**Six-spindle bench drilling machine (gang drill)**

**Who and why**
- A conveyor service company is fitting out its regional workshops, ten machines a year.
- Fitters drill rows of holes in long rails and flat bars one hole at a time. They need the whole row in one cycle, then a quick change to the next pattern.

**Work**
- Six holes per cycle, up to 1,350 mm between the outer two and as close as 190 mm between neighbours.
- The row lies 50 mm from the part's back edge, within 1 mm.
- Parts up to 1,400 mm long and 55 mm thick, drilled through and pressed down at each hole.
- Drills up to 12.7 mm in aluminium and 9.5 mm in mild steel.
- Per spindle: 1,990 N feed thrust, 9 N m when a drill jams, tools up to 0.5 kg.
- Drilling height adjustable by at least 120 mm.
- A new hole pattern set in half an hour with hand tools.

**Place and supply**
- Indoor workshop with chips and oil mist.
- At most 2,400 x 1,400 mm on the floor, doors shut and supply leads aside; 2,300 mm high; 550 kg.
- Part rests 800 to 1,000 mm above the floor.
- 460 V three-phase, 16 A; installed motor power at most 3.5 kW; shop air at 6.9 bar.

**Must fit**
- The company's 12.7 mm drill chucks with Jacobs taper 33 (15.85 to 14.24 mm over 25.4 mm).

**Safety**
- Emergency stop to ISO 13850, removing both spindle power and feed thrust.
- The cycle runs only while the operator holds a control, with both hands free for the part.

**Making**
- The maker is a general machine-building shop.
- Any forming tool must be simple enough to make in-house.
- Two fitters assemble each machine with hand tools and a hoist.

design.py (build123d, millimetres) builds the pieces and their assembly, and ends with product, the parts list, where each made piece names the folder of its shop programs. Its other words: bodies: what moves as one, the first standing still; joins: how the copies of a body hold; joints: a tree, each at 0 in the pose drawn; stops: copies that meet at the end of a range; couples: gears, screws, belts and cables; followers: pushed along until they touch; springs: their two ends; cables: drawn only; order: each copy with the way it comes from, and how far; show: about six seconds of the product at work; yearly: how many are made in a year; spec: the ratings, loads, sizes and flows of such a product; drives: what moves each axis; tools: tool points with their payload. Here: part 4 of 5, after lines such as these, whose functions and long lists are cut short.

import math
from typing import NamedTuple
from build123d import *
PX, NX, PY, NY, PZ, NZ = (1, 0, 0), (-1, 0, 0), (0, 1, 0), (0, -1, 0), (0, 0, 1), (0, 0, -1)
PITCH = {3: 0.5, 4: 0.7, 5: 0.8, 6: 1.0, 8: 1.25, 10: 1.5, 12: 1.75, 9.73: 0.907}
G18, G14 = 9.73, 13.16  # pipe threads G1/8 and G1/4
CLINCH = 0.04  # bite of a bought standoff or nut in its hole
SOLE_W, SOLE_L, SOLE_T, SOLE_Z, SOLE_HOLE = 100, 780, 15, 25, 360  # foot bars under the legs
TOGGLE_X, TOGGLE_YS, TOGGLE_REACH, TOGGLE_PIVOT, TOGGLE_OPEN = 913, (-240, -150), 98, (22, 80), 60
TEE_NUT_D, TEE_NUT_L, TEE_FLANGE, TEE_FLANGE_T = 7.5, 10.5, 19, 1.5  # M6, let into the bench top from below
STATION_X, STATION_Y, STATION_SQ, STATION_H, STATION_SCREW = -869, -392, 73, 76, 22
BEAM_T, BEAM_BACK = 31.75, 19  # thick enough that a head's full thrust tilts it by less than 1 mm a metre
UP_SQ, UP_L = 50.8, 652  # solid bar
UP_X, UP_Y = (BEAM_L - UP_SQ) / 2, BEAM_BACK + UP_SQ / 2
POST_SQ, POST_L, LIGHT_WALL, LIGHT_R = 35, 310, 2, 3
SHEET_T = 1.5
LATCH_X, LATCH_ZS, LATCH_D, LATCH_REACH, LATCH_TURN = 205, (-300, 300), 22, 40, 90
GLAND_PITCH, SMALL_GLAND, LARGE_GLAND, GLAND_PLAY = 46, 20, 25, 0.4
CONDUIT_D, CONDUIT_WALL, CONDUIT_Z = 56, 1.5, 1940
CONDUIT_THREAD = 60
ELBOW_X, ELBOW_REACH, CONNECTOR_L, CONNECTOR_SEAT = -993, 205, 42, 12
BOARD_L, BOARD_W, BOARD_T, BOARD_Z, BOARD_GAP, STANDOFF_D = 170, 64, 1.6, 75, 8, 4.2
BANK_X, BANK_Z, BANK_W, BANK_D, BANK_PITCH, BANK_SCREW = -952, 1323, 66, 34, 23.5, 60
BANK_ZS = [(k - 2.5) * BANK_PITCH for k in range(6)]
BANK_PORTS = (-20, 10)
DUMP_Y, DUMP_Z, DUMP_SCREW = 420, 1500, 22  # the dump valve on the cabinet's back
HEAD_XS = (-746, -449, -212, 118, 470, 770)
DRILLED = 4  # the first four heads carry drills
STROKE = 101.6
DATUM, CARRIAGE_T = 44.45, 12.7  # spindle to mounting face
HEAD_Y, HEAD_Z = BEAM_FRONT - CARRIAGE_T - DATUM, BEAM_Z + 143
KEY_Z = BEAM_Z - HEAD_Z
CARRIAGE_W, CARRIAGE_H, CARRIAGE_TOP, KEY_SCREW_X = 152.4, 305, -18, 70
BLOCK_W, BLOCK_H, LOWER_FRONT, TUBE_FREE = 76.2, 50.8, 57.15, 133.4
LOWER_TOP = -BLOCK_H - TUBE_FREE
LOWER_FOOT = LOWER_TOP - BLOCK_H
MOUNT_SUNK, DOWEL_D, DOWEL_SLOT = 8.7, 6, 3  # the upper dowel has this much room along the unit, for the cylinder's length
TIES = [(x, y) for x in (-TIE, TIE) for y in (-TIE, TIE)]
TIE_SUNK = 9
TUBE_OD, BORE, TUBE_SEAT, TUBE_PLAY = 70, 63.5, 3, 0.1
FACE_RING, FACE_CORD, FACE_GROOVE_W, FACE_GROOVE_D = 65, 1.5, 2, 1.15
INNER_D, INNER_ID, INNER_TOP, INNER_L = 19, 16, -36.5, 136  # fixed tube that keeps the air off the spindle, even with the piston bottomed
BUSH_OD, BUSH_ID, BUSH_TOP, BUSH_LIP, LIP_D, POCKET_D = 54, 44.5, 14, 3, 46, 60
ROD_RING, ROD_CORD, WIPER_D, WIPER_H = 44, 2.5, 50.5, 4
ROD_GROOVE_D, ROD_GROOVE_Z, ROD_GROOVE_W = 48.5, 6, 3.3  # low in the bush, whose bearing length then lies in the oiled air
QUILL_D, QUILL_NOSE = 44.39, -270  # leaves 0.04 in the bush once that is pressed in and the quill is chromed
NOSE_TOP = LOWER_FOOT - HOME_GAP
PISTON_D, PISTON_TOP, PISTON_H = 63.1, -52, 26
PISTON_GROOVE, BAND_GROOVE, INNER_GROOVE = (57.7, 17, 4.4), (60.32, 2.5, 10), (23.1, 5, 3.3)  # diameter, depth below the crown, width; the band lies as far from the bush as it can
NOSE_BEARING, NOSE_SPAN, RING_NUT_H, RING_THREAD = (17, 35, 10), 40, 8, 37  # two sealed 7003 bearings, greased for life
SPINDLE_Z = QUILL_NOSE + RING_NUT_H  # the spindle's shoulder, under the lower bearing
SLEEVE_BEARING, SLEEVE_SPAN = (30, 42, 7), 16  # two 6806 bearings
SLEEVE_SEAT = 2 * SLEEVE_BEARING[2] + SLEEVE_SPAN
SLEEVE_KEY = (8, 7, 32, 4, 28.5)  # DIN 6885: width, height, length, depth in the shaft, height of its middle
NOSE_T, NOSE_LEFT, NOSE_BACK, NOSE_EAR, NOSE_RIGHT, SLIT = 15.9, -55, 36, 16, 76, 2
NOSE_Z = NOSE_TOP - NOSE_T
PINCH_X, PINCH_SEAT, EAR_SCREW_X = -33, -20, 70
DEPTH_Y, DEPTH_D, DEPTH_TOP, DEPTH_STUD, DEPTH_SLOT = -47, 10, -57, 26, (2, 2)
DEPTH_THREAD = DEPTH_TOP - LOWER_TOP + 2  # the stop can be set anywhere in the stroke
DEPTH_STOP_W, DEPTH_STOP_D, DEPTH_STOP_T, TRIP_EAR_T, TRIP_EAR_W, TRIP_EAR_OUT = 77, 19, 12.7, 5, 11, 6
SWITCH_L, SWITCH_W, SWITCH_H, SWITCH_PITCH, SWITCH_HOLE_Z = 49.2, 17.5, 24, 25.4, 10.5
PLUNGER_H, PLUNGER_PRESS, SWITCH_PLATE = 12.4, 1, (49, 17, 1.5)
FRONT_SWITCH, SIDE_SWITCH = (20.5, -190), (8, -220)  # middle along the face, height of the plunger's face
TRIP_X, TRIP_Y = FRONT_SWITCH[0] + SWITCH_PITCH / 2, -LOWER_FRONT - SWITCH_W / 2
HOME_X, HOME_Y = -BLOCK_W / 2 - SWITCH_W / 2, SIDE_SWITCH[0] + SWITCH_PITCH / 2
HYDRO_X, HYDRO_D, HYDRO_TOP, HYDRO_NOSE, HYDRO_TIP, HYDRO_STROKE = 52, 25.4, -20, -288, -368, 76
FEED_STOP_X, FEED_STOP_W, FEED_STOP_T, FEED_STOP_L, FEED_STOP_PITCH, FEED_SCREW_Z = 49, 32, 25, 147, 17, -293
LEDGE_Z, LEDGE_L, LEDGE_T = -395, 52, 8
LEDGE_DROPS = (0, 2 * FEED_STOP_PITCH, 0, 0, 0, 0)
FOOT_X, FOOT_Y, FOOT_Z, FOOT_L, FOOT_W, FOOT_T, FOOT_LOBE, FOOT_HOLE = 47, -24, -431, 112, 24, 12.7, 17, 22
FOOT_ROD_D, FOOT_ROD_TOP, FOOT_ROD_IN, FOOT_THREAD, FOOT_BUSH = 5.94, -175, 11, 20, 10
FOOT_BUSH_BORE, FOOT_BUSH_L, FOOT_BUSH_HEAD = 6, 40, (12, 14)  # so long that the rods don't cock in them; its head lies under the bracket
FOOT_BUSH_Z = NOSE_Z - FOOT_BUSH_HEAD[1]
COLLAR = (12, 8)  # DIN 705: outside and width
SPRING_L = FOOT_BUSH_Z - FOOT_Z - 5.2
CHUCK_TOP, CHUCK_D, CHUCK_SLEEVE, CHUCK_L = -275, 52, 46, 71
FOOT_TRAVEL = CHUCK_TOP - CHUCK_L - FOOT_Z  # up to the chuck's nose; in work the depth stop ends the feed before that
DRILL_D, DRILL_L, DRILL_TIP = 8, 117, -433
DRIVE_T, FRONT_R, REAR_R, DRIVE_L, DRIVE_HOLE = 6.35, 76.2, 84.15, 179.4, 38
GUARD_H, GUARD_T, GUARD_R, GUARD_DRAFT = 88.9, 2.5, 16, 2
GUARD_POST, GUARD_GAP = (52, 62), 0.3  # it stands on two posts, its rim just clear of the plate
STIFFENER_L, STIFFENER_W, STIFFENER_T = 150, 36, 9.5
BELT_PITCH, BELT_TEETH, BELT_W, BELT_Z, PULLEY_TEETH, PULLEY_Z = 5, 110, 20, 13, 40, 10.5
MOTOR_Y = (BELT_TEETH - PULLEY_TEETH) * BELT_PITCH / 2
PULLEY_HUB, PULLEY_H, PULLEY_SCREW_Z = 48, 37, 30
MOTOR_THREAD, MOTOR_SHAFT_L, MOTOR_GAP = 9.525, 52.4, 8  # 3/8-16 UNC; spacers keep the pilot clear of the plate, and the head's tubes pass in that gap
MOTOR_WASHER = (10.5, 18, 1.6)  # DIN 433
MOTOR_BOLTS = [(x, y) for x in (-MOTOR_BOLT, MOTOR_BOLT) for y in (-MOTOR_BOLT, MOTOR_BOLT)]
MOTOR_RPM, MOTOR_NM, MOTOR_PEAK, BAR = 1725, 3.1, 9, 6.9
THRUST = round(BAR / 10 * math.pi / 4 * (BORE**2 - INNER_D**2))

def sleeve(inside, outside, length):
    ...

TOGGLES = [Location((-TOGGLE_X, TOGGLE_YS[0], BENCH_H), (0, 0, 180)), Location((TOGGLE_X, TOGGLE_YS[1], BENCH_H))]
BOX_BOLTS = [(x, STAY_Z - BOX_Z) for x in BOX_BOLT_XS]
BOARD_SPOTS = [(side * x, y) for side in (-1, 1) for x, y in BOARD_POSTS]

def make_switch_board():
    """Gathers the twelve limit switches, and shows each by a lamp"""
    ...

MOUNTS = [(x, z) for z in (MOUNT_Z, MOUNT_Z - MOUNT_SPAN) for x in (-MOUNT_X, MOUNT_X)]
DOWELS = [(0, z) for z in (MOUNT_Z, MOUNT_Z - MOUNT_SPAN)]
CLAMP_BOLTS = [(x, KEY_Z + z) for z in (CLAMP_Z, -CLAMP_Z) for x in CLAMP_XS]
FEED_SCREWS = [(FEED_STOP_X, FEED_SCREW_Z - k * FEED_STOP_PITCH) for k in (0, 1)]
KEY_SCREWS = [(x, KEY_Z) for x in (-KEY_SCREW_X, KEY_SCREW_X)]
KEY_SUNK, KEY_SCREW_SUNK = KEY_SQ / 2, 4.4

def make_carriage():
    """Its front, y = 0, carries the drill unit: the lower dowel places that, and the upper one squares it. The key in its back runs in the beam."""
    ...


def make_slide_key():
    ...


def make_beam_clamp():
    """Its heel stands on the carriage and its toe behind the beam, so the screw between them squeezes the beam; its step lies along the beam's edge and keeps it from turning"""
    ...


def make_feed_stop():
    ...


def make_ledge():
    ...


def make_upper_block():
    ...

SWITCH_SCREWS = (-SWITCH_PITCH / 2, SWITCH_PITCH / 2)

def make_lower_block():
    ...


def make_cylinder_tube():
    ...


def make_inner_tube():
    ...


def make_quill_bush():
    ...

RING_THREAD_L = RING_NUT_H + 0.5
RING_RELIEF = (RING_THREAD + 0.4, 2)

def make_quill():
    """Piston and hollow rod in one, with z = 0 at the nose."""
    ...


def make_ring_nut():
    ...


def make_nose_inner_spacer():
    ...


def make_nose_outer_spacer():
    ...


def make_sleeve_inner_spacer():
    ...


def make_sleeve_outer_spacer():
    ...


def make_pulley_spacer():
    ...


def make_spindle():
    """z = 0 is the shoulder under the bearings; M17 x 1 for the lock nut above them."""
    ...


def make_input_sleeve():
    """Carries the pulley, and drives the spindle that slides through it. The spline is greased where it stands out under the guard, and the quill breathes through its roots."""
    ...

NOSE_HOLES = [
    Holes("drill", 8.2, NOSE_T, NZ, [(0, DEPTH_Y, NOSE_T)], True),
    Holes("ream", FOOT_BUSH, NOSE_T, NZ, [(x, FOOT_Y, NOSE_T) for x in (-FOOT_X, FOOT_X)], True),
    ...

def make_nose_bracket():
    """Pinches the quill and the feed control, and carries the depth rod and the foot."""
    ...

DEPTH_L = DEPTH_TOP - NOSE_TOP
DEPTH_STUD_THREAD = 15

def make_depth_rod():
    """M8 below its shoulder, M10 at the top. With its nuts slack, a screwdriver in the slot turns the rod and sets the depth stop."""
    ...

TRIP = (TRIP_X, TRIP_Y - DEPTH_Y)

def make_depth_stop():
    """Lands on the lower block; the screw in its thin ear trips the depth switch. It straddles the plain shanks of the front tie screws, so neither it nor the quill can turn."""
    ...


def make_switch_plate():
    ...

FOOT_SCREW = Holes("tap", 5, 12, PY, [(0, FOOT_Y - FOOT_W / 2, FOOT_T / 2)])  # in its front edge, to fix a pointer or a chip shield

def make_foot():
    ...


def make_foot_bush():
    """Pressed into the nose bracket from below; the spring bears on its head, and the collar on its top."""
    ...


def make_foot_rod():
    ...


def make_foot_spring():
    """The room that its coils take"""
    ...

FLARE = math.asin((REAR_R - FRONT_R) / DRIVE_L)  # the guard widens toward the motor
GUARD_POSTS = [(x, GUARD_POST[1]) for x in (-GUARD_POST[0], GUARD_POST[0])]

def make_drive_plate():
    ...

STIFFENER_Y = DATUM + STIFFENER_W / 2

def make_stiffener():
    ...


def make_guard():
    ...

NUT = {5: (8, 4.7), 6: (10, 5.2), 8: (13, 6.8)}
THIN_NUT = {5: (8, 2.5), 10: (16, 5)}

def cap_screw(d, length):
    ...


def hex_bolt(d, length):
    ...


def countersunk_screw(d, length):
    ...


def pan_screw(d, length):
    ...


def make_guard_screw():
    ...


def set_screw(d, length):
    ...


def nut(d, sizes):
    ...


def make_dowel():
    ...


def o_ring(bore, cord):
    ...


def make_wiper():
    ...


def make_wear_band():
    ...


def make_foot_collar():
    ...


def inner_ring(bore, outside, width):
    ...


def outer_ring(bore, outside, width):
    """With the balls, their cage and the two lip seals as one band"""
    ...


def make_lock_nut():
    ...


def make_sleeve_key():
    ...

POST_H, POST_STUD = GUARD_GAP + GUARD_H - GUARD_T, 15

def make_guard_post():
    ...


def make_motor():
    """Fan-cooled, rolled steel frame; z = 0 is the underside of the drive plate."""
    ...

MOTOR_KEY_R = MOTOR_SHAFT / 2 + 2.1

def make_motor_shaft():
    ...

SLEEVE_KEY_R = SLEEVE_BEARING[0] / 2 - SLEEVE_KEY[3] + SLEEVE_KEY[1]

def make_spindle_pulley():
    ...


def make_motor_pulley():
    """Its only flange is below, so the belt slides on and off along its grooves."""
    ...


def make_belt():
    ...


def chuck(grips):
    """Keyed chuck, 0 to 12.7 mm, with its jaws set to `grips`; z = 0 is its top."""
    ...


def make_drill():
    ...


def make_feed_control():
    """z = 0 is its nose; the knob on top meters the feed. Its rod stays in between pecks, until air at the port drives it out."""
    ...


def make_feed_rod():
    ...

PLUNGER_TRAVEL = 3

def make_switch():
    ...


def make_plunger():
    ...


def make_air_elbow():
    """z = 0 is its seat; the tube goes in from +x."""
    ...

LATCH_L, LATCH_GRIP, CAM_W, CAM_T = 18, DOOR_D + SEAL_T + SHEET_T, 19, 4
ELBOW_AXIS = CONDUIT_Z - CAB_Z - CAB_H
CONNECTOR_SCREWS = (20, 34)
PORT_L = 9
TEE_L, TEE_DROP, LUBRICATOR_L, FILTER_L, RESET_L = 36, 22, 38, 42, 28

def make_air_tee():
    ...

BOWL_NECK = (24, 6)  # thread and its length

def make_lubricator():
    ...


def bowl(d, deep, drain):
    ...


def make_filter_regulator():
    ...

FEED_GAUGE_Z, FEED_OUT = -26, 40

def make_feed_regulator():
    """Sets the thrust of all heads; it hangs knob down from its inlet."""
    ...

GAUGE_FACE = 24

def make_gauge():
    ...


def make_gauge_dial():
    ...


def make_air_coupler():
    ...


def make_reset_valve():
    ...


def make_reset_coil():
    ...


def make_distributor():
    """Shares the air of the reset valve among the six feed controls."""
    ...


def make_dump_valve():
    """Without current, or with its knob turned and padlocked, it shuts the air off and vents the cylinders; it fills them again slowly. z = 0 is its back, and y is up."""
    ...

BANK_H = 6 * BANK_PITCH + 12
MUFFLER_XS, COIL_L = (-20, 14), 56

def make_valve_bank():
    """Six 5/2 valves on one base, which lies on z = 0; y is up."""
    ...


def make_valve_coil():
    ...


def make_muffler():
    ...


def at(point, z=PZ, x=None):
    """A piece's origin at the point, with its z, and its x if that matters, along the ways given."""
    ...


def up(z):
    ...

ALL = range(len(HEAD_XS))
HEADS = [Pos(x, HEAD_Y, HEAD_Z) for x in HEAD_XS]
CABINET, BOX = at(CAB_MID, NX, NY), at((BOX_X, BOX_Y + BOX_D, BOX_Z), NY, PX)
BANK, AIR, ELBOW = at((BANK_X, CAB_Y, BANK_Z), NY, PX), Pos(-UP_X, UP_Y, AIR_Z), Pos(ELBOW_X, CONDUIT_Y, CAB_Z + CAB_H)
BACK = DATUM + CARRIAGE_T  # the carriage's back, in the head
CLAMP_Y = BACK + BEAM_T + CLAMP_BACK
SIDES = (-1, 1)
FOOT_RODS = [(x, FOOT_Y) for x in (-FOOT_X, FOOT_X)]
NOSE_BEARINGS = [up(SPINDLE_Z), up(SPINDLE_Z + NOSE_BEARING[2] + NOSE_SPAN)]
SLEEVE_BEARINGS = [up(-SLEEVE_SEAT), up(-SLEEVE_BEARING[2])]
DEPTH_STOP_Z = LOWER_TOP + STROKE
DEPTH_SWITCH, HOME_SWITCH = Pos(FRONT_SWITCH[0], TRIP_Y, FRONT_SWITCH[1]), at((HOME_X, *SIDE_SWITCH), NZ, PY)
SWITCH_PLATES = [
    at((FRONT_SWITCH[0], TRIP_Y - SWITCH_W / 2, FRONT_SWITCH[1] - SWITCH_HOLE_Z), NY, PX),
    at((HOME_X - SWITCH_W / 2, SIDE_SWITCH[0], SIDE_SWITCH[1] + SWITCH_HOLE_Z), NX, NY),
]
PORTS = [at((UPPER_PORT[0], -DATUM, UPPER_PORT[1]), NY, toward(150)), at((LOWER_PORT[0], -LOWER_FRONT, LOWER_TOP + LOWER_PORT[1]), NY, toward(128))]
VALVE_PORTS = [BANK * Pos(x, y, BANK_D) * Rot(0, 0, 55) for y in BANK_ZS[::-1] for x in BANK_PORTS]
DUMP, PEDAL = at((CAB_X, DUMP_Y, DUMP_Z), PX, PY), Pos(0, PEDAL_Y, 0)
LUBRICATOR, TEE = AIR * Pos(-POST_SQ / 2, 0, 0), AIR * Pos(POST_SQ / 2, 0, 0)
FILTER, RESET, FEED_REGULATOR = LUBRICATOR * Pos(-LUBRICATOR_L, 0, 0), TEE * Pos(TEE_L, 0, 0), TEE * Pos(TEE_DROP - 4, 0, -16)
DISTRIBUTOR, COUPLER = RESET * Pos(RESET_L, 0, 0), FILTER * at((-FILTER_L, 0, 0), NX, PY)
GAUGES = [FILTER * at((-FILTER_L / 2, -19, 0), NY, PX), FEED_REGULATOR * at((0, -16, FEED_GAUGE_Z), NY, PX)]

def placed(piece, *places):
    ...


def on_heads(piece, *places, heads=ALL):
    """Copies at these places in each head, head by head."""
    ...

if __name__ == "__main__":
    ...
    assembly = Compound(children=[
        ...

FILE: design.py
        *placed(cap_screw(6, 12), *[BOX * Pos(x, y, SHEET_T) for x, y in BOX_BOLTS]),  # Box screw
        *placed(nut(6, NUT[6]), *[BOX * at((x, y, -LIGHT_WALL), NZ) for x, y in BOX_BOLTS]),  # Box nut

        BOX * Pos(0, BOARD_Z, BOARD_GAP) * make_switch_board(),  # Switch board-1
        *placed(sleeve(3, STANDOFF_D + CLINCH, BOARD_GAP), *[BOX * Pos(x, y + BOARD_Z, 0) for x, y in BOARD_SPOTS]),  # Board standoff
        *placed(pan_screw(3, 6), *[BOX * Pos(x, y + BOARD_Z, BOARD_GAP + BOARD_T) for x, y in BOARD_SPOTS]),  # Board screw
        TEE * make_air_tee(),  # Air tee-1
        LUBRICATOR * make_lubricator(),  # Lubricator-1
        LUBRICATOR * Pos(-LUBRICATOR_L / 2, 0, -18) * bowl(32, 58, 8),  # Oil bowl-1
        FILTER * make_filter_regulator(),  # Filter regulator-1
        FILTER * Pos(-FILTER_L / 2, 0, -18) * bowl(30, 58, 22),  # Filter bowl-1
        COUPLER * make_air_coupler(),  # Air coupler-1
        FEED_REGULATOR * make_feed_regulator(),  # Feed regulator-1
        *placed(make_gauge(), *GAUGES),  # Gauge
        *placed(make_gauge_dial(), *[g * up(GAUGE_FACE) for g in GAUGES]),  # Gauge dial
        RESET * make_reset_valve(),  # Reset valve-1
        RESET * Pos(RESET_L / 2, 0, 16) * make_reset_coil(),  # Reset coil-1
        DISTRIBUTOR * make_distributor(),  # Distributor-1
        BANK * make_valve_bank(),  # Valve bank-1
        *placed(make_valve_coil(), *[BANK * Pos(-BANK_W / 2, y, 0) for y in BANK_ZS]),  # Valve coil
        *placed(make_air_elbow(), *VALVE_PORTS),  # Valve elbow
        *placed(make_muffler(), *[BANK * at((x, -BANK_H / 2, 9), NY) for x in MUFFLER_XS]),  # Muffler
        *placed(cap_screw(5, 10), *[BANK * at((0, y, -SHEET_T), NZ) for y in (-BANK_SCREW, BANK_SCREW)]),  # Bank screw
        DUMP * make_dump_valve(),  # Dump valve-1
        *placed(cap_screw(5, 10), *[DUMP * at((0, y, -SHEET_T), NZ) for y in (-DUMP_SCREW, DUMP_SCREW)]),  # Dump valve screw
        *on_heads(make_carriage(), Pos(0, DATUM, 0)),  # Carriage
        *on_heads(make_slide_key(), at((-CARRIAGE_W / 2, BACK, KEY_Z), PX, PY)),  # Slide key
        *on_heads(cap_screw(4, 12), *[at((x, DATUM + KEY_SCREW_SUNK, z), NY) for x, z in KEY_SCREWS]),  # Key screw
        *on_heads(make_beam_clamp(), *[at((x, CLAMP_Y, z), NY, PZ if z > KEY_Z else NZ) for x, z in CLAMP_BOLTS]),  # Beam clamp
        *on_heads(cap_screw(8, 30), *[at((x, DATUM, z), NY) for x, z in CLAMP_BOLTS]),  # Clamp bolt
        *[HEADS[h] * Pos(FEED_STOP_X, DATUM - FEED_STOP_T / 2, LEDGE_Z - LEDGE_DROPS[h]) * p for p in [make_feed_stop()] for h in ALL],  # Feed stop
        *[HEADS[h] * Pos(FEED_STOP_X, DATUM - LEDGE_L / 2, LEDGE_Z - LEDGE_T - LEDGE_DROPS[h]) * p for p in [make_ledge()] for h in ALL],  # Ledge
        *on_heads(cap_screw(8, 25), *[at((x, BACK, z), PY) for x, z in FEED_SCREWS]),  # Feed stop screw
        *on_heads(cap_screw(8, 16), *[at((x, BACK - MOUNT_SUNK, z), PY) for x, z in MOUNTS]),  # Unit screw
        *on_heads(make_dowel(), *[at((x, DATUM - 8, z), PY) for x, z in DOWELS]),  # Dowel
        *on_heads(make_upper_block()),  # Upper block
        *on_heads(make_lower_block(), up(LOWER_TOP)),  # Lower block
        *on_heads(make_cylinder_tube(), up(LOWER_TOP - TUBE_SEAT)),  # Cylinder tube
        *on_heads(o_ring(FACE_RING, FACE_CORD), up(LOWER_TOP - TUBE_SEAT - FACE_GROOVE_D / 2), up(TUBE_SEAT - BLOCK_H + FACE_GROOVE_D / 2)),  # Tube seal
        *on_heads(cap_screw(8, 190), *[at((x, y, LOWER_FOOT + TIE_SUNK), NZ) for x, y in TIES]),  # Tie screw
        *on_heads(make_inner_tube(), up(INNER_TOP - INNER_L)),  # Inner tube
        *on_heads(make_quill_bush(), up(LOWER_FOOT + BUSH_LIP)),  # Quill bush
        *on_heads(o_ring(ROD_RING, ROD_CORD), up(LOWER_FOOT + BUSH_LIP + ROD_GROOVE_Z + ROD_GROOVE_W / 2)),  # Quill seal
        *on_heads(make_wiper(), up(LOWER_FOOT + BUSH_LIP)),  # Wiper
        *on_heads(make_air_elbow(), *PORTS),  # Port elbow
        *on_heads(make_switch(), DEPTH_SWITCH, HOME_SWITCH),  # Limit switch
        *on_heads(make_plunger(), DEPTH_SWITCH * Pos(SWITCH_PITCH / 2, 0, 0), HOME_SWITCH * Pos(SWITCH_PITCH / 2, 0, -PLUNGER_PRESS)),  # Plunger
        *on_heads(make_switch_plate(), *SWITCH_PLATES),  # Switch plate
        *on_heads(pan_screw(4, 25), *[p * Pos(x, 0, SWITCH_PLATE[2]) for p in SWITCH_PLATES for x in SWITCH_SCREWS]),  # Switch screw
        *on_heads(make_quill(), up(QUILL_NOSE)),  # Quill
        *on_heads(o_ring(57, 3.5), up(PISTON_TOP - PISTON_GROOVE[1] - PISTON_GROOVE[2] / 2)),  # Piston seal
        *on_heads(o_ring(18.6, 2.4), up(PISTON_TOP - INNER_GROOVE[1] - INNER_GROOVE[2] / 2)),  # Inner seal
        *on_heads(make_wear_band(), up(PISTON_TOP - BAND_GROOVE[1] - BAND_GROOVE[2] + 0.1)),  # Wear band
        *on_heads(make_spindle(), up(SPINDLE_Z)),  # Spindle
        *on_heads(inner_ring(*NOSE_BEARING), *NOSE_BEARINGS),  # Spindle bearing inner ring
        *on_heads(outer_ring(*NOSE_BEARING), *NOSE_BEARINGS),  # Spindle bearing outer ring
        *on_heads(make_nose_inner_spacer(), up(SPINDLE_Z + NOSE_BEARING[2])),  # Nose inner spacer
        *on_heads(make_nose_outer_spacer(), up(SPINDLE_Z + NOSE_BEARING[2])),  # Nose outer spacer
        *on_heads(make_lock_nut(), NOSE_BEARINGS[1] * up(NOSE_BEARING[2])),  # Lock nut
        *on_heads(make_ring_nut(), up(QUILL_NOSE)),  # Ring nut
        *on_heads(chuck(DRILL_D), up(CHUCK_TOP), heads=ALL[:DRILLED]),  # Chuck
        *on_heads(chuck(0), up(CHUCK_TOP), heads=ALL[DRILLED:DRILLED + 1]),  # Shut chuck
        *on_heads(chuck(12.7), up(CHUCK_TOP), heads=ALL[DRILLED + 1:]),  # Open chuck
        *on_heads(make_drill(), up(DRILL_TIP), heads=ALL[:DRILLED]),  # Drill
        *on_heads(make_nose_bracket(), up(NOSE_Z)),  # Nose bracket
        *on_heads(cap_screw(6, 35), at((PINCH_X, PINCH_SEAT, NOSE_Z + NOSE_T / 2), NY)),  # Pinch screw
        *on_heads(cap_screw(5, 30), at((EAR_SCREW_X, -NOSE_EAR, NOSE_Z + NOSE_T / 2), NY)),  # Ear screw
        *on_heads(make_depth_rod(), Pos(0, DEPTH_Y, NOSE_TOP)),  # Depth rod
        *on_heads(nut(8, NUT[8]), at((0, DEPTH_Y, NOSE_Z), NZ)),  # Depth rod nut
        *on_heads(make_depth_stop(), Pos(0, DEPTH_Y, DEPTH_STOP_Z)),  # Depth stop
        *on_heads(nut(10, THIN_NUT[10]), Pos(0, DEPTH_Y, DEPTH_STOP_Z + DEPTH_STOP_T)),  # Depth jam nut
        *on_heads(hex_bolt(5, 12), Pos(TRIP_X, TRIP_Y, FRONT_SWITCH[1] + PLUNGER_H - PLUNGER_PRESS + STROKE + 12)),  # Depth trip screw
        *on_heads(hex_bolt(5, 25), at((HOME_X, HOME_Y, SIDE_SWITCH[1] - PLUNGER_H + PLUNGER_PRESS - 25), NZ)),  # Home trip screw
        *on_heads(nut(5, THIN_NUT[5]), Pos(TRIP_X, TRIP_Y, DEPTH_STOP_Z + DEPTH_STOP_T), at((HOME_X, HOME_Y, NOSE_Z), NZ)),  # Trip nut
        *on_heads(make_feed_control(), Pos(HYDRO_X, 0, HYDRO_NOSE)),  # Feed control
        *on_heads(make_feed_rod(), Pos(HYDRO_X, 0, HYDRO_TIP)),  # Feed control rod
        *on_heads(make_foot_bush(), *[Pos(x, y, FOOT_BUSH_Z) for x, y in FOOT_RODS]),  # Foot bush
        *on_heads(make_foot(), up(FOOT_Z - FOOT_T)),  # Foot
        *on_heads(cap_screw(5, 10), up(FOOT_Z - FOOT_T) * at(FOOT_SCREW.at[0], NY)),  # Foot screw
        *on_heads(make_foot_rod(), *[Pos(x, y, FOOT_Z - FOOT_ROD_IN) for x, y in FOOT_RODS]),  # Foot rod
        *on_heads(nut(6, NUT[6]), *[Pos(x, y, FOOT_Z) for x, y in FOOT_RODS]),  # Foot nut
        *on_heads(make_foot_spring(), *[Pos(x, y, FOOT_BUSH_Z - SPRING_L) for x, y in FOOT_RODS]),  # Foot spring
        *on_heads(make_foot_collar(), *[Pos(x, y, FOOT_BUSH_Z + FOOT_BUSH_L) for x, y in FOOT_RODS]),  # Foot collar
        *on_heads(set_screw(4, 4), *[at((x, y - FOOT_ROD_D / 2 - 4, FOOT_BUSH_Z + FOOT_BUSH_L + COLLAR[1] / 2), NY) for x, y in FOOT_RODS]),  # Collar screw
        *on_heads(make_input_sleeve()),  # Input sleeve
        *on_heads(inner_ring(*SLEEVE_BEARING), *SLEEVE_BEARINGS),  # Sleeve bearing inner ring
        *on_heads(outer_ring(*SLEEVE_BEARING), *SLEEVE_BEARINGS),  # Sleeve bearing outer ring
        *on_heads(make_sleeve_inner_spacer(), up(-SLEEVE_BEARING[2] - SLEEVE_SPAN)),  # Sleeve inner spacer
        *on_heads(make_sleeve_outer_spacer(), up(-SLEEVE_BEARING[2] - SLEEVE_SPAN)),  # Sleeve outer spacer
        *on_heads(make_pulley_spacer()),  # Pulley spacer
        *on_heads(make_sleeve_key(), Pos(SLEEVE_KEY_R - SLEEVE_KEY[1], 0, SLEEVE_KEY[4])),  # Sleeve key
        *on_heads(make_spindle_pulley(), up(PULLEY_Z)),  # Spindle pulley
        *on_heads(set_screw(6, 6), at((SLEEVE_KEY_R + 6, 0, PULLEY_Z + PULLEY_SCREW_Z), PX)),  # Spindle pulley screw
        *on_heads(make_drive_plate()),  # Drive plate
        *on_heads(countersunk_screw(6, 20), *[Pos(x, y, DRIVE_T) for x, y in TIES]),  # Drive plate screw
        *on_heads(make_stiffener(), at((-STIFFENER_L / 2, STIFFENER_Y, -STIFFENER_T / 2), PX, PY)),  # Stiffener
        *on_heads(make_motor(), Pos(0, MOTOR_Y, 0)),  # Motor
        *on_heads(make_motor_shaft(), Pos(0, MOTOR_Y, 0)),  # Motor shaft
        *on_heads(sleeve(10.5, 20, MOTOR_GAP), *[Pos(x, MOTOR_Y + y, -MOTOR_GAP) for x, y in MOTOR_BOLTS]),  # Motor spacer
        *on_heads(sleeve(*MOTOR_WASHER), *[Pos(x, MOTOR_Y + y, DRIVE_T) for x, y in MOTOR_BOLTS]),  # Motor washer
        *on_heads(hex_bolt(MOTOR_THREAD, 31.75), *[Pos(x, MOTOR_Y + y, DRIVE_T + MOTOR_WASHER[2]) for x, y in MOTOR_BOLTS]),  # Motor bolt
        *on_heads(make_motor_pulley(), Pos(0, MOTOR_Y, PULLEY_Z)),  # Motor pulley
        *on_heads(set_screw(6, 12), at((MOTOR_KEY_R + 12, MOTOR_Y, PULLEY_Z + PULLEY_SCREW_Z), PX)),  # Motor pulley screw
        *on_heads(make_belt(), up(BELT_Z)),  # Belt
        *on_heads(make_guard_post(), *[Pos(x, y, DRIVE_T) for x, y in GUARD_POSTS]),  # Guard post
        *on_heads(make_guard(), up(DRIVE_T + GUARD_GAP)),  # Guard
        *on_heads(make_guard_screw(), *[Pos(x, y, DRIVE_T + GUARD_GAP + GUARD_H) for x, y in GUARD_POSTS]),  # Guard screw
    ])


# ---- The pieces

STEEL, SHEET, ALU, ALLOY, CARBON = "mild steel S235", "steel DC01", "aluminium 6061-T6", "alloy steel 42CrMo4", "steel C45"
GREY, LIGHT_GREY = "#94a19f paint", "#bfc2b9 paint"
MADE = [
    (["Long rail", "End rail", "Leg shell", "Leg side", "Leg pad", "Sole", "Top sleeve", "Upright pad", "Upright", "Upright base", "Post", "Lower hanger", "Upper hanger", "Feed stop", "Ledge"], STEEL, GREY),
    (["Stay post", "Stay link", "Stay arm"], STEEL, LIGHT_GREY),
    (["Cabinet", "Cabinet roof", "Cabinet floor", "Door"], SHEET, "#a3aeab paint"),
    (["Junction box", "Box lid"], SHEET, LIGHT_GREY),
    (["Panel"], "galvanised steel DX51D", "zinc steel"),
    (["Conduit", "Short arm", "Long arm", "Stop block"], STEEL, "zinc steel"),
    (["Beam", "Carriage", "Beam clamp", "Fence"], STEEL, "steel"),
    (["Back rail", "Gauge bar", "Gauge end"], STEEL, "blackened steel"),
    (["Bench top"], "plywood", "maple"),
    (["Backing strip", "End block", "Riser"], "beech", "beech"),
    (["Locating block"], "maple", "#f4f0e2 paint"),
    (["Work plate"], "phenolic laminate", "#6a4420 plastic"),
    (["End fence"], "phenolic laminate", "#3b2a1a plastic"),
    (["Nosing", "Drive plate", "Stiffener", "Nose bracket", "Depth stop", "Foot", "Cylinder tube"], ALU, "aluminium"),
    (["Upper block", "Lower block"], ALU, "black anodised"),
    (["Quill"], CARBON, "chrome"),
    (["Slide key", "Depth rod", "Ring nut", "Nose inner spacer", "Nose outer spacer", "Sleeve inner spacer", "Sleeve outer spacer", "Pulley spacer"], CARBON, "steel"),
    (["Spindle", "Input sleeve", "Foot rod"], ALLOY, "steel"),
    (["Inner tube", "Switch plate"], "stainless steel 304", "stainless steel"),
    (["Quill bush", "Foot bush"], "phosphor bronze", "bronze"),
    (["Foot spring"], "spring steel", "blackened steel"),
    (["Guard"], "ABS", "#0b0b0b plastic"),
    (["Switch board"], "FR4", "green"),
]
STANDARD = {
    "Top bolt": "ISO10642 M8x110", "Top nut": "ISO4032 M8", "Nosing screw": "WOOD 4x20", "Strip screw": "ISO10642 M4x16", "Fence screw": "ISO10642 M8x70",
    "End fence screw": "ISO10642 M6x35", "End block screw": "ISO10642 M6x45", "Locating screw": "WOOD 5x45", "Toggle screw": "ISO4762 M6x25", "Station screw": "ISO7045 M5x60",
    "Upright bolt": "ISO4017 M12x40", "Arm bolt": "ISO4017 M10x70", "Jack screw": "ISO4017 M8x60", "Jack nut": "ISO4032 M8", "Beam bolt": "ISO4017 M10x55",
    "Beam washer": "ISO7089 M10", "Hinge screw": "ISO7045 M4x8", "Door screw": "ISO7045 M4x10", "Latch screw": "ISO4017 M6x12", "Panel screw": "ISO4762 M6x25",
    "Hanger screw": "ISO4762 M6x12", "Cabinet nut": "ISO4032 M6", "Earth screw": "ISO4017 M6x20", "Earth nut": "ISO4032 M6", "Rail screw": "ISO7045 M5x10", "Rail nut": "ISO4032 M5", "Lid screw": "TAPPING 4.2x9.5",
    "Box screw": "ISO4762 M6x12", "Box nut": "ISO4032 M6", "Board screw": "ISO7045 M3x6", "Bank screw": "ISO4762 M5x10", "Dump valve screw": "ISO4762 M5x10", "Foot screw": "ISO4762 M5x10",
    "Key screw": "ISO4762 M4x12", "Clamp bolt": "ISO4762 M8x30", "Feed stop screw": "ISO4762 M8x25", "Unit screw": "ISO4762 M8x16", "Dowel": "ISO2338 6x20",
    "Tube seal": "ORING 65x1.5", "Tie screw": "ISO4762 M8x190", "Quill seal": "ORING 44x2.5", "Switch screw": "ISO7045 M4x25", "Piston seal": "ORING 57x3.5",
    "Inner seal": "ORING 18.6x2.4", "Pinch screw": "ISO4762 M6x35", "Ear screw": "ISO4762 M5x30", "Depth rod nut": "ISO4032 M8", "Depth jam nut": "ISO4035 M10",
    "Depth trip screw": "ISO4017 M5x12", "Home trip screw": "ISO4017 M5x25", "Trip nut": "ISO4035 M5", "Foot nut": "ISO4032 M6", "Collar screw": "ISO4026 M4x4", "Connector screw": "ISO4017 M6x10", "Spindle pulley screw": "ISO4026 M6x6",
    "Drive plate screw": "ISO10642 M6x20", "Motor pulley screw": "ISO4026 M6x12", "Guard screw": "ISO7380 M6x10",
}
FINE = {17: 1, 20: 1.5, 22: 1.5, 24: 1.5, 25: 1.5, RING_THREAD: 1, CONDUIT_THREAD: 2, G14: 1.337, MOTOR_THREAD: 1.588}


def thread(male, d, start, way, length):
    return {"male": male, "d": d, "pitch": FINE.get(d) or PITCH[d], "from": list(start), "to": list(Vector(start) + Vector(way) * length)}


def male(d, length, start=(0, 0, 0), way=NZ):
    return thread(True, d, start, way, length)


def female(d, length, start=(0, 0, 0), way=PZ):
    return thread(False, d, start, way, length)


def unit(name, material, finish, grams, *threads, **more):
    return {"bought": name, "material": material, "finish": finish, "grams": grams, **({"threads": list(threads)} if threads else {}), **more}


MOTOR = "three-phase induction motor NEMA 56C, fan-cooled, 0.56 kW, 1725 rpm, 460 V, 1.4 A"
FEED_CONTROL = "hydraulic feed control for pecking, 76 mm stroke, 5 kN, air return, with retaining ring"
SWITCH, TOGGLE = "basic limit switch with overtravel plunger, 15 A 250 V", "toggle clamp, vertical handle, 2 kN"
NOSE_BALLS, SLEEVE_BALLS = "angular contact ball bearing 7003 AC-2RS, sealed and greased for life, 17 x 35 x 10", "ball bearing 6806-2RS, 30 x 42 x 7"
CHUCK, VALVES = "keyed drill chuck 0 to 12.7 mm, Jacobs taper 33", "valve bank, six 5/2 solenoid valves, spring return, 24 V 2 W, G1/8"
FILTER_SET, OILER, RESETTER = "filter regulator G1/4, 10 bar", "air line lubricator G1/4", "3/2 valve, normally closed, G1/4, solenoid 24 V 4 W"
GAUGE, CONDULET = "regulator manometer, 41 across, 10 bar, G1/8", "conduit body LB, 2 inch, with cover"
HINGE, LATCH = "cabinet hinge 56 x 40, with stop at 120 degrees", "quarter-turn latch with friction O-ring, slotted insert, grip 27.5"
FOOT_SWITCH = "foot switch, momentary, 10 A 250 V, 132 x 170, guard"
LAMP, HEAD_THREAD, BLACK = "pilot light 22 mm, red dome, LED 24 V 0.5 W", male(22, 12), "black plastic"
UNITS = {
    "Levelling foot": unit("levelling foot M12, base 60, with lock nut", "mild steel", "zinc steel", 190, male(12, 35, (0, 0, SOLE_Z), PZ)),
    "Lifting eye": unit("lifting eye bolt DIN580 M10, 230 kg", "mild steel", "zinc steel", 110, male(10, 17)),
    "Tee nut": unit("pronged tee nut M6 x 9", "mild steel", "zinc steel", 4, female(6, TEE_NUT_L)),
    "Jack pad": unit("thrust pad for M8, 20 across", "mild steel", "blackened steel", 11),
    "Toggle base": unit(TOGGLE, "mild steel", "zinc steel", 200),
    "Toggle lever": unit(TOGGLE, "mild steel", "zinc steel", 240),
    "Toggle grip": unit(TOGGLE, "PVC", "#17200f plastic", 25),
    "Toggle spindle": unit(TOGGLE, "mild steel", "blackened steel", 40),
    "Stop station": unit("control station, one 22 mm hole, with 2 NC contacts", "PC", "#b8bdb6 plastic", 180, female(22, 14, (0, 0, STATION_H), NZ), *[female(5, 13, (0, s * STATION_SCREW, 0)) for s in SIDES]),
    "Stop button": unit("emergency stop head 22 mm, 40 mm mushroom, twist release", "PA6", "#c8402c plastic", 30, HEAD_THREAD),
    "Foot switch base": unit(FOOT_SWITCH, "ABS", BLACK, 483),
    "Foot switch pedal": unit(FOOT_SWITCH, "ABS", "grey plastic", 56),
    "Reset button": unit("push button head 22 mm", "PA6", BLACK, 15, HEAD_THREAD),
    "Head selector": unit("selector switch head 22 mm, 2 positions", "PA6", BLACK, 18, HEAD_THREAD),
    "Isolator handle": unit("isolator handle 22 mm, lockable", "PA6", BLACK, 45, HEAD_THREAD),
    "Contact block": unit("contact block with fixing ring, 24 V 3 A", "PA6", "grey plastic", 30, female(22, 12)),
    "Pilot lamp": unit(LAMP, "PC", "#a8321e plastic", 14, HEAD_THREAD),
    "Lamp block": unit(LAMP, "PA6", "grey plastic", 20, female(22, 12)),
    "Isolator": unit("load isolator, 3 poles, 25 A 600 V, door mounting", "PA6", "grey plastic", 200, female(22, 12)),
    "Door seal": unit("self-adhesive foam gasket frame 15 x 6", "foam", "black rubber", 35),
    "Hinge leaf": unit(HINGE, "mild steel", "zinc steel", 32),
    "Door leaf": unit(HINGE, "mild steel", "zinc steel", 42),
    "Hinge nut": unit("self-clinching nut M4", "mild steel", "zinc steel", 1, female(4, 4, (0, 0, -1.4))),
    "Latch housing": unit(LATCH, "zinc", "chrome", 35, male(LATCH_D, LATCH_L)),
    "Latch insert": unit(LATCH, "zinc", "chrome", 24, female(6, 14, (0, 0, 0.3 - CAM_T - LATCH_GRIP))),
    "Latch cam": unit("cam for a quarter turn, 40 long, with ramps, 8 mm square hole", "mild steel", "zinc steel", 26),
    "Latch nut": unit("hex lock nut M22 x 1.5", "mild steel", "zinc steel", 10, female(LATCH_D, 5)),
    "Loom clip": unit("self-adhesive cable clamp for a 22 mm bundle", "PA6", BLACK, 4),
    "Board standoff": unit("self-clinching standoff M3 x 8", "mild steel", "zinc steel", 0.5, female(3, BOARD_GAP)),
    "Earth washer": unit("toothed lock washer DIN6797 A 6.4", "spring steel", "zinc steel", 0.3),
    "Earth lug": unit("crimp ring lug M6, 2.5 mm2", "copper", "tin", 2),
    "Panel spacer": unit("self-clinching spacer 6.4 x 14 x 10, plain bore", "mild steel", "zinc steel", 10),
    "Mounting rail": unit("top-hat rail 35 x 7.5, 360 long", "mild steel", "zinc steel", 130),
    "Breaker": unit("circuit breaker, 3 poles, 16 A 480 V", "PA6", "light grey plastic", 360),
    "Power supply": unit("rail power supply 460 V to 24 V 5 A, fused", "aluminium", "aluminium", 750),
    "Safety relay": unit("safety relay, two channels, with feedback loop and monitored reset, 24 V, contacts 6 A", "PA6", "yellow plastic", 300),
    "Line contactor": unit("contactor 18 A 460 V, coil 24 V, with mirror contact", "PA6", "light grey plastic", 490),
    "Controller": unit("programmable controller 24 V, 32 inputs, 16 outputs 0.5 A", "PC", "dark grey plastic", 600),
    "Terminals": unit("row of rail terminals with earth terminals, 600 V 20 A", "PA6", "grey plastic", 220),
    "Motor starter": unit("motor starter: motor circuit breaker 1 to 1.6 A and contactor 9 A 460 V, coil 24 V, with auxiliary and mirror contacts", "PA6", "light grey plastic", 680),
    "Box gland": unit("cable gland M25 x 1.5 with insert for an 8 and a 4 mm cable, nylon", "PA6", BLACK, 20, male(LARGE_GLAND, 10)),
    "Valve gland": unit("cable gland M25 x 1.5 with insert for seven 4 mm cables, nylon", "PA6", BLACK, 20, male(LARGE_GLAND, 10)),
    "Mains gland": unit("cable gland M25 x 1.5 with strain relief, cable 9 to 17 mm, nylon", "PA6", BLACK, 19, male(LARGE_GLAND, 10)),
    **{name: unit("cable gland M20 x 1.5, cable 5 to 9 mm, nylon", "PA6", BLACK, 12, male(SMALL_GLAND, 10)) for name in ("Lead gland", "Pedal gland")},
    "Blanking plug": unit("blanking plug M20 x 1.5", "brass", "nickel", 28, male(20, 9)),
    "Gland nut": unit("hex lock nut M20 x 1.5", "brass", "nickel", 6, female(SMALL_GLAND, 4)),
    "Large gland nut": unit("hex lock nut M25 x 1.5", "brass", "nickel", 10, female(LARGE_GLAND, 4)),
    "Conduit elbow": unit(CONDULET, "aluminium", "#a9b2ac paint", 850, male(CONDUIT_THREAD, 10), female(CONDUIT_THREAD, 20, (ELBOW_REACH, 0, ELBOW_AXIS), NX)),
    "Elbow cover": unit(CONDULET, "aluminium", "#a9b2ac paint", 140),
    "Conduit connector": unit("set-screw conduit connector, 2 inch", "mild steel", "zinc steel", 230, male(CONDUIT_THREAD, 11), *[female(6, 6, (CONDUIT_D / 2, 0, z), PX) for z in CONNECTOR_SCREWS]),
    "Conduit nut": unit("conduit lock nut, 2 inch", "mild steel", "zinc steel", 45, female(CONDUIT_THREAD, 5)),
    "Cable tie": unit("cable tie 4.8 x 300", "PA6", BLACK, 2, flexible=True),
    "Mains plug": unit("industrial plug, 3 poles and earth, 16 A 480 V", "PA6", "red plastic", 160),
    "Hose plug": unit("plug for a quick coupler, 7.2 bore, with hose ferrule", "brass", "brass", 30),
    "Air tee": unit("tee G1/4 with long nipple", "brass", "brass", 130, male(G14, PORT_L + 3, (-POST_SQ - PORT_L, 0, 0), PX), female(G14, 10, (TEE_L, 0, 0), NX), female(G14, 10, (TEE_DROP - 4, 0, -16))),
    "Lubricator": unit(OILER, "zinc", "#8c3420 paint", 170, female(G14, 10, way=NX), female(G14, 10, (-LUBRICATOR_L, 0, 0), PX), female(*BOWL_NECK, (-LUBRICATOR_L / 2, 0, -18))),
    "Oil bowl": unit(OILER, "PC", "#c9bd78 plastic", 20, male(*BOWL_NECK, way=PZ)),
    "Filter regulator": unit(FILTER_SET, "zinc", "black paint", 260, male(G14, PORT_L, way=PX), female(G14, 10, (-FILTER_L, 0, 0), PX), female(G18, 10, (-FILTER_L / 2, -19, 0), PY),
                             female(*BOWL_NECK, (-FILTER_L / 2, 0, -18))),
    "Filter bowl": unit(FILTER_SET, "PC", "clear", 20, male(*BOWL_NECK, way=PZ)),
    "Air coupler": unit("quick coupler G1/4 with hose plug", "brass", "brass", 95, male(G14, PORT_L)),
    "Feed regulator": unit("pressure regulator G1/4, 10 bar", "zinc", "black paint", 170, male(G14, PORT_L, way=PZ), female(G18, 10, (0, -16, FEED_GAUGE_Z), PY)),
    "Gauge": unit(GAUGE, "mild steel", "black paint", 55, male(G18, 8)),
    "Gauge dial": unit(GAUGE, "aluminium", "white paint", 3),
    "Reset valve": unit(RESETTER, "aluminium", "aluminium", 70, male(G14, PORT_L, way=NX), female(G14, 10, (RESET_L, 0, 0), NX)),
    "Reset coil": unit(RESETTER, "PA6", BLACK, 110),
    "Distributor": unit("air distributor G1/4 with needle valve and six push-in outlets", "brass", "brass", 280, male(G14, PORT_L, way=NX)),
    "Dump valve": unit("soft-start and dump valve 3/2, normally venting, lockable, with pressure switch, solenoid 24 V 2 W, 8 mm push-in", "aluminium", "black paint", 480,
                       *[female(5, 12, (0, s * DUMP_SCREW, 0)) for s in SIDES]),
    "Valve bank": unit(VALVES, "aluminium", "#5a9fd0 paint", 800, *[female(G18, 9, (x, y, BANK_D), NZ) for x in BANK_PORTS for y in BANK_ZS],
                       *[female(G18, 9, (x, -BANK_H / 2, 9), PY) for x in MUFFLER_XS], *[female(5, 12, (0, s * BANK_SCREW, 0)) for s in SIDES]),
    "Valve coil": unit(VALVES, "PA6", BLACK, 60),
    "Valve elbow": unit("push-in elbow G1/8, 6 mm tube, with flow control", "brass", "nickel", 16, male(G18, 6)),
    "Port elbow": unit("push-in elbow G1/8, 6 mm tube, 10 bar", "brass", "nickel", 14, male(G18, 6)),
    "Muffler": unit("exhaust muffler G1/8", "HDPE", BLACK, 3, male(G18, 6)),
    "Wiper": unit("rod wiper 44 x 50.5 x 4", "rubber NBR", "black rubber", 2),
    "Wear band": unit("piston guide strip 9.8 x 1.55, cut to length", "PTFE", "#5a4630 plastic", 7, flexible=True),
    "Limit switch": unit(SWITCH, "bakelite", BLACK, 28),
    "Plunger": unit(SWITCH, "stainless steel", "stainless steel", 3),
    "Spindle bearing inner ring": unit(NOSE_BALLS, "bearing steel", "steel", 14),
    "Spindle bearing outer ring": unit(NOSE_BALLS, "bearing steel", "steel", 27),
    "Sleeve bearing inner ring": unit(SLEEVE_BALLS, "bearing steel", "steel", 10),
    "Sleeve bearing outer ring": unit(SLEEVE_BALLS, "bearing steel", "steel", 16),
    "Lock nut": unit("shaft lock nut KM3, M17 x 1, self-locking", "steel C45", "blackened steel", 13, female(17, 5)),
    **{name: unit(CHUCK, "case-hardened steel", "steel", 620) for name in ("Chuck", "Shut chuck", "Open chuck")},
    "Drill": unit("twist drill 8 x 117, high-speed steel", "tool steel", "steel", 32),
    "Feed control": unit(FEED_CONTROL, "mild steel", "chrome", 640),
    "Feed control rod": unit(FEED_CONTROL, "hardened steel", "chrome", 45),
    "Foot collar": unit("shaft collar DIN705 A 6 x 12 x 8", "stainless steel", "stainless steel", 5, female(4, 3, (0, -COLLAR[0] / 2, COLLAR[1] / 2), PY)),
    "Sleeve key": unit("parallel key DIN6885 A 8 x 7 x 32", "steel C45", "steel", 13),
    "Spindle pulley": unit("timing pulley HTD 5M, 40 teeth, 20 mm belt, two flanges, bore 30, keyway", ALU, "aluminium", 190, female(6, 6, (PULLEY_HUB / 2, 0, PULLEY_SCREW_Z), NX)),
    "Motor pulley": unit("timing pulley HTD 5M, 40 teeth, 20 mm belt, one flange, bore 15.875, keyway", ALU, "aluminium", 230, female(6, 14, (PULLEY_HUB / 2, 0, PULLEY_SCREW_Z), NX)),
    "Belt": unit("timing belt round-tooth 5 mm, 20 wide, endless, 550 long, 110 teeth", "rubber", "black rubber", 38, flexible=True),

    "Motor": unit(MOTOR, "mild steel", "#101010 paint", 10800, *[female(MOTOR_THREAD, 19, (x, y, -MOTOR_GAP), NZ) for x, y in MOTOR_BOLTS]),
    "Motor spacer": unit("spacer sleeve 10.5 x 20 x 8", "mild steel", "zinc steel", 14),
    "Motor washer": unit("washer DIN433 10.5 x 18 x 1.6", "mild steel", "zinc steel", 2),
    "Motor bolt": unit("hex cap screw 3/8-16 UNC x 1 1/4 inch, grade 5", "steel C45", "zinc steel", 24, male(MOTOR_THREAD, 31.75)),
    "Motor shaft": unit(MOTOR, "steel C45", "steel", 175),
    "Guard post": unit(f"hexagon standoff M6, male and female, {POST_H:.1f} long", "aluminium", "aluminium", 20, male(6, POST_STUD), female(6, 12, (0, 0, POST_H), NZ)),
}
PIECES = {name: {"folder": name.lower().replace(" ", "_"), "material": material, "finish": finish} for names, material, finish in MADE for name in names}
PIECES |= {name: {"bought": code} for name, code in STANDARD.items()} | UNITS
for name in ("Clamp bolt", "Foot screw"):
    PIECES[name]["finish"] = "zinc steel"
for name, threads in {
    "Quill": [female(RING_THREAD, RING_THREAD_L - RING_RELIEF[1])],
    "Ring nut": [male(RING_THREAD, RING_NUT_H, way=PZ)],
    "Depth rod": [male(DEPTH_D, DEPTH_THREAD, (0, 0, DEPTH_L)), male(8, DEPTH_STUD_THREAD, (0, 0, -DEPTH_STUD), PZ)],
    "Depth stop": [female(DEPTH_D, DEPTH_STOP_T), female(5, TRIP_EAR_T, (*TRIP, DEPTH_STOP_T), NZ)],
    "Nose bracket": [female(h.d, h.depth, p, h.along) for h in NOSE_HOLES if h.kind == "tap" for p in h.at],
    "Foot rod": [male(6, FOOT_THREAD, way=PZ)],
    "Foot": [*[female(6, FOOT_T, (x, y, 0)) for x, y in FOOT_RODS], female(FOOT_SCREW.d, FOOT_SCREW.depth, FOOT_SCREW.at[0], FOOT_SCREW.along)],
}.items():
    PIECES[name]["threads"] = threads

# ---- What moves with what: each head's pieces, and how many of each

ON_CARRIAGE = {
    "Carriage": 1, "Slide key": 1, "Key screw": 2, "Beam clamp": 4, "Clamp bolt": 4, "Feed stop": 1, "Ledge": 1, "Feed stop screw": 2, "Unit screw": 4, "Dowel": 2,
    "Upper block": 1, "Lower block": 1, "Cylinder tube": 1, "Tube seal": 2, "Tie screw": 4, "Inner tube": 1, "Quill bush": 1, "Quill seal": 1, "Wiper": 1, "Port elbow": 2,
    "Limit switch": 2, "Switch plate": 2, "Switch screw": 4, "Sleeve bearing outer ring": 2, "Sleeve outer spacer": 1, "Drive plate": 1, "Drive plate screw": 4,
    "Stiffener": 1, "Motor": 1, "Motor spacer": 4, "Motor washer": 4, "Motor bolt": 4, "Belt": 1, "Guard post": 2, "Guard": 1, "Guard screw": 2,
}
ON_QUILL = {
    "Quill": 1, "Piston seal": 1, "Inner seal": 1, "Wear band": 1, "Spindle bearing outer ring": 2, "Nose outer spacer": 1, "Ring nut": 1, "Nose bracket": 1,
    "Pinch screw": 1, "Ear screw": 1, "Depth rod": 1, "Depth rod nut": 1, "Depth stop": 1, "Depth jam nut": 1, "Depth trip screw": 1, "Home trip screw": 1, "Trip nut": 2,
    "Feed control": 1, "Foot bush": 2, "Foot spring": 2,
}
ON_SPINDLE = {"Spindle": 1, "Spindle bearing inner ring": 2, "Nose inner spacer": 1, "Lock nut": 1}
ON_SLEEVE = {"Input sleeve": 1, "Sleeve bearing inner ring": 2, "Sleeve inner spacer": 1, "Pulley spacer": 1, "Sleeve key": 1, "Spindle pulley": 1, "Spindle pulley screw": 1}
ON_ROTOR = {"Motor shaft": 1, "Motor pulley": 1, "Motor pulley screw": 1}
ON_FOOT = {"Foot": 1, "Foot screw": 1, "Foot rod": 2, "Foot nut": 2, "Foot collar": 2, "Collar screw": 2}
PER_HEAD = ON_CARRIAGE | ON_QUILL | ON_SPINDLE | ON_SLEEVE | ON_ROTOR | ON_FOOT | {"Feed control rod": 1, "Plunger": 2}
CHUCKS = [f"Chuck-{h + 1}" for h in ALL[:DRILLED]] + ["Shut chuck-1", "Open chuck-1"]
DRILLS = [[f"Drill-{h + 1}"] if h < DRILLED else [] for h in ALL]


def one(name, h, k=0):
    """The k-th copy of a piece in head h."""
    return f"{name}-{h * PER_HEAD[name] + k + 1}"


def of(h, *names):
    return [one(name, h, k) for name in names for k in range(PER_HEAD[name])]


def every(*names):
    return [copy for h in ALL for copy in of(h, *names)]


def some(name, *numbers):
    return [f"{name}-{n}" for n in numbers]


def first(name, count):
    return some(name, *range(1, count + 1))


def point(place, *p):
    return [round(v, 3) for v in (place * Pos(*p)).position]


# A head shifts until its drive plate meets the next one, or an upright.
# Three more settings are made with spanners and stand here as drawn, not as joints: the beam's height (its bolts go into other holes of the row),
# the drilling depth (the stop runs on its threaded rod, under a jam nut) and the belt's tension (the motor slides in its slots)
END_X = UP_X - UP_SQ / 2 - (FRONT_R + (BEAM_BACK + UP_SQ - HEAD_Y) * math.sin(FLARE)) / math.cos(FLARE)
SHIFT_ENDS = list(zip([-END_X] + [x + 2 * REAR_R for x in HEAD_XS[:-1]], [x - 2 * REAR_R for x in HEAD_XS[1:]] + [END_X]))
bodies, joints, stops, couples, followers, springs, drives, joins = {"frame": []}, [], [], [], [], [], [], []
for h in ALL:
    n, head = h + 1, HEADS[h]
    carriage, quill = f"carriage {n}", f"quill {n}"
    bodies |= {
        carriage: of(h, *ON_CARRIAGE), quill: of(h, *ON_QUILL), f"spindle {n}": [*of(h, *ON_SPINDLE), CHUCKS[h], *DRILLS[h]], f"sleeve {n}": of(h, *ON_SLEEVE),
        f"rotor {n}": of(h, *ON_ROTOR), f"foot {n}": of(h, *ON_FOOT), f"feed rod {n}": of(h, "Feed control rod"),
        f"depth plunger {n}": [one("Plunger", h)], f"home plunger {n}": [one("Plunger", h, 1)],
    }
    shift = [round(x - HEAD_XS[h], 2) for x in SHIFT_ENDS[h]]
    joints += [
        {"name": f"shift {n}", "type": "slide", "on": "frame", "moves": carriage, "at": point(head, 0, BACK, KEY_Z), "axis": PX, "range": shift, "holds_by": [one("Beam clamp", h), "Beam-1"]},
        {"name": f"feed {n}", "type": "slide", "on": carriage, "moves": quill, "at": point(head, 0, 0, LOWER_TOP), "axis": NZ, "range": [0, STROKE]},
        {"name": f"spindle {n}", "type": "hinge", "on": quill, "moves": f"spindle {n}", "at": point(head, 0, 0, SPINDLE_Z), "axis": NZ},
        {"name": f"sleeve {n}", "type": "hinge", "on": carriage, "moves": f"sleeve {n}", "at": point(head, 0, 0, -SLEEVE_SEAT / 2), "axis": NZ},
        {"name": f"rotor {n}", "type": "hinge", "on": carriage, "moves": f"rotor {n}", "at": point(head, 0, MOTOR_Y, 0), "axis": NZ},
        {"name": f"foot {n}", "type": "slide", "on": quill, "moves": f"foot {n}", "at": point(head, 0, FOOT_Y, NOSE_Z), "axis": PZ, "range": [0, FOOT_TRAVEL]},
        {"name": f"feed rod {n}", "type": "slide", "on": quill, "moves": f"feed rod {n}", "at": point(head, HYDRO_X, 0, HYDRO_NOSE), "axis": PZ, "range": [0, HYDRO_STROKE]},
        {"name": f"depth switch {n}", "type": "slide", "on": carriage, "moves": f"depth plunger {n}", "at": point(head, TRIP_X, TRIP_Y, FRONT_SWITCH[1]), "axis": NZ, "range": [0, PLUNGER_TRAVEL]},
        {"name": f"home switch {n}", "type": "slide", "on": carriage, "moves": f"home plunger {n}", "at": point(head, HOME_X, HOME_Y, SIDE_SWITCH[1]), "axis": PZ, "range": [-PLUNGER_PRESS, PLUNGER_TRAVEL - PLUNGER_PRESS]},
    ]
    stops += [
        {"joint": f"shift {n}", "at": shift[0], "between": [one("Drive plate", h), one("Drive plate", h - 1) if h else "Upright-1"]},
        {"joint": f"shift {n}", "at": shift[1], "between": [one("Drive plate", h), one("Drive plate", h + 1) if h < ALL[-1] else "Upright-2"]},
        {"joint": f"feed {n}", "at": 0, "between": [one("Quill", h), one("Upper block", h)]},
        {"joint": f"feed {n}", "at": STROKE, "between": [one("Depth stop", h), one("Lower block", h)]},
        {"joint": f"foot {n}", "at": 0, "between": [one("Foot collar", h), one("Foot bush", h)]},
        {"joint": f"foot {n}", "at": FOOT_TRAVEL, "between": [one("Foot", h), CHUCKS[h]]},
    ]
    couples += [  # the motor drives the sleeve, and that the spindle by a sliding spline; listed from the spindle back, and as gears
        {"follows": f"sleeve {n}", "drive": f"spindle {n}", "ratio": 1, "between": [one("Input sleeve", h), one("Spindle", h)]},
        {"follows": f"rotor {n}", "drive": f"sleeve {n}", "between": [one("Spindle pulley", h), one("Motor pulley", h)], "belt": one("Belt", h)},
    ]
    followers += [
        {"joint": f"foot {n}", "between": [one("Foot", h), "Backing strip-1" if h < DRILLED else "Work plate-1"], "toward": -1},
        {"joint": f"feed rod {n}", "between": [one("Feed control rod", h), one("Ledge", h)], "toward": -1},  # it stays in between pecks, until the reset air drives it out
        {"joint": f"depth switch {n}", "between": [one("Plunger", h), one("Depth trip screw", h)], "toward": -1},
        {"joint": f"home switch {n}", "between": [one("Plunger", h, 1), one("Home trip screw", h)], "toward": -1},
    ]
    springs += [{"copy": one("Foot spring", h, k), "from": [quill, point(head, x, y, FOOT_BUSH_Z)], "to": [f"foot {n}", point(head, x, y, FOOT_BUSH_Z - SPRING_L)]} for k, (x, y) in enumerate(FOOT_RODS)]
    drives += [
        {"joint": f"feed {n}", "by": [one("Cylinder tube", h), one("Quill", h)], "rated": THRUST, "peak": THRUST, "speed": 150, "brake": False},
        {"joint": f"spindle {n}", "by": [one("Motor", h), one("Motor shaft", h)], "rated": MOTOR_NM, "peak": MOTOR_PEAK, "speed": MOTOR_RPM * 6, "brake": False},
    ]
    joins += [
        [one("Ledge", h), one("Feed stop", h), "weld"], [one("Quill bush", h), one("Lower block", h), "press"], [one("Inner tube", h), one("Upper block", h), "press"],
        [one("Nose bracket", h), one("Quill", h), "clamp"], [one("Feed control", h), one("Nose bracket", h), "clamp"],
        [CHUCKS[h], one("Spindle", h), "press"],  # knocked on to a self-holding taper, and taken off with wedges
        *[[bit, CHUCKS[h], "clamp"] for bit in DRILLS[h]],  # by the three jaws, which are drawn as one with the chuck
        [one("Dowel", h), one("Upper block", h), "press"], [one("Dowel", h, 1), one("Lower block", h), "press"],
        *[[bush, one("Nose bracket", h), "press"] for bush in of(h, "Foot bush")],
        *[[race, one("Spindle", h), "press"] for race in of(h, "Spindle bearing inner ring")],
        *[[race, one("Input sleeve", h), "press"] for race in of(h, "Sleeve bearing inner ring")],
    ]
# A toggle's links go past centre to lock it; its bar and handle swing here as one
for n, place, (name, work) in zip((1, 2), TOGGLES, (("left", "End fence-1"), ("right", "Work plate-1"))):
    bodies[f"{name} toggle"] = [f"Toggle {part}-{n}" for part in ("lever", "grip", "spindle")]
    joints.append({"name": f"{name} toggle", "type": "hinge", "on": "frame", "moves": f"{name} toggle", "at": point(place, TOGGLE_PIVOT[0], 0, TOGGLE_PIVOT[1]), "axis": [0, 2 * n - 3, 0],
                   "range": [0, TOGGLE_OPEN], "holds_by": [f"Toggle base-{n}", f"Toggle lever-{n}"]})
    stops += [{"joint": f"{name} toggle", "at": 0, "between": [f"Toggle spindle-{n}", work]}, {"joint": f"{name} toggle", "at": TOGGLE_OPEN, "between": [f"Toggle lever-{n}", f"Toggle base-{n}"]}]
bodies["door"] = [
    "Door-1", *first("Door leaf", 2), *first("Door screw", 4), *some("Hinge nut", 5, 6, 7, 8), *first("Latch housing", 2), *first("Latch nut", 2), "Loom clip-1", "Earth screw-2", "Earth washer-2", "Earth lug-2",
    *some("Earth nut", 2, 5), "Stop button-1", "Reset button-1", "Isolator handle-1", "Isolator-1", "Pilot lamp-1", "Lamp block-1", *first("Head selector", 6), *first("Contact block", 8),
]
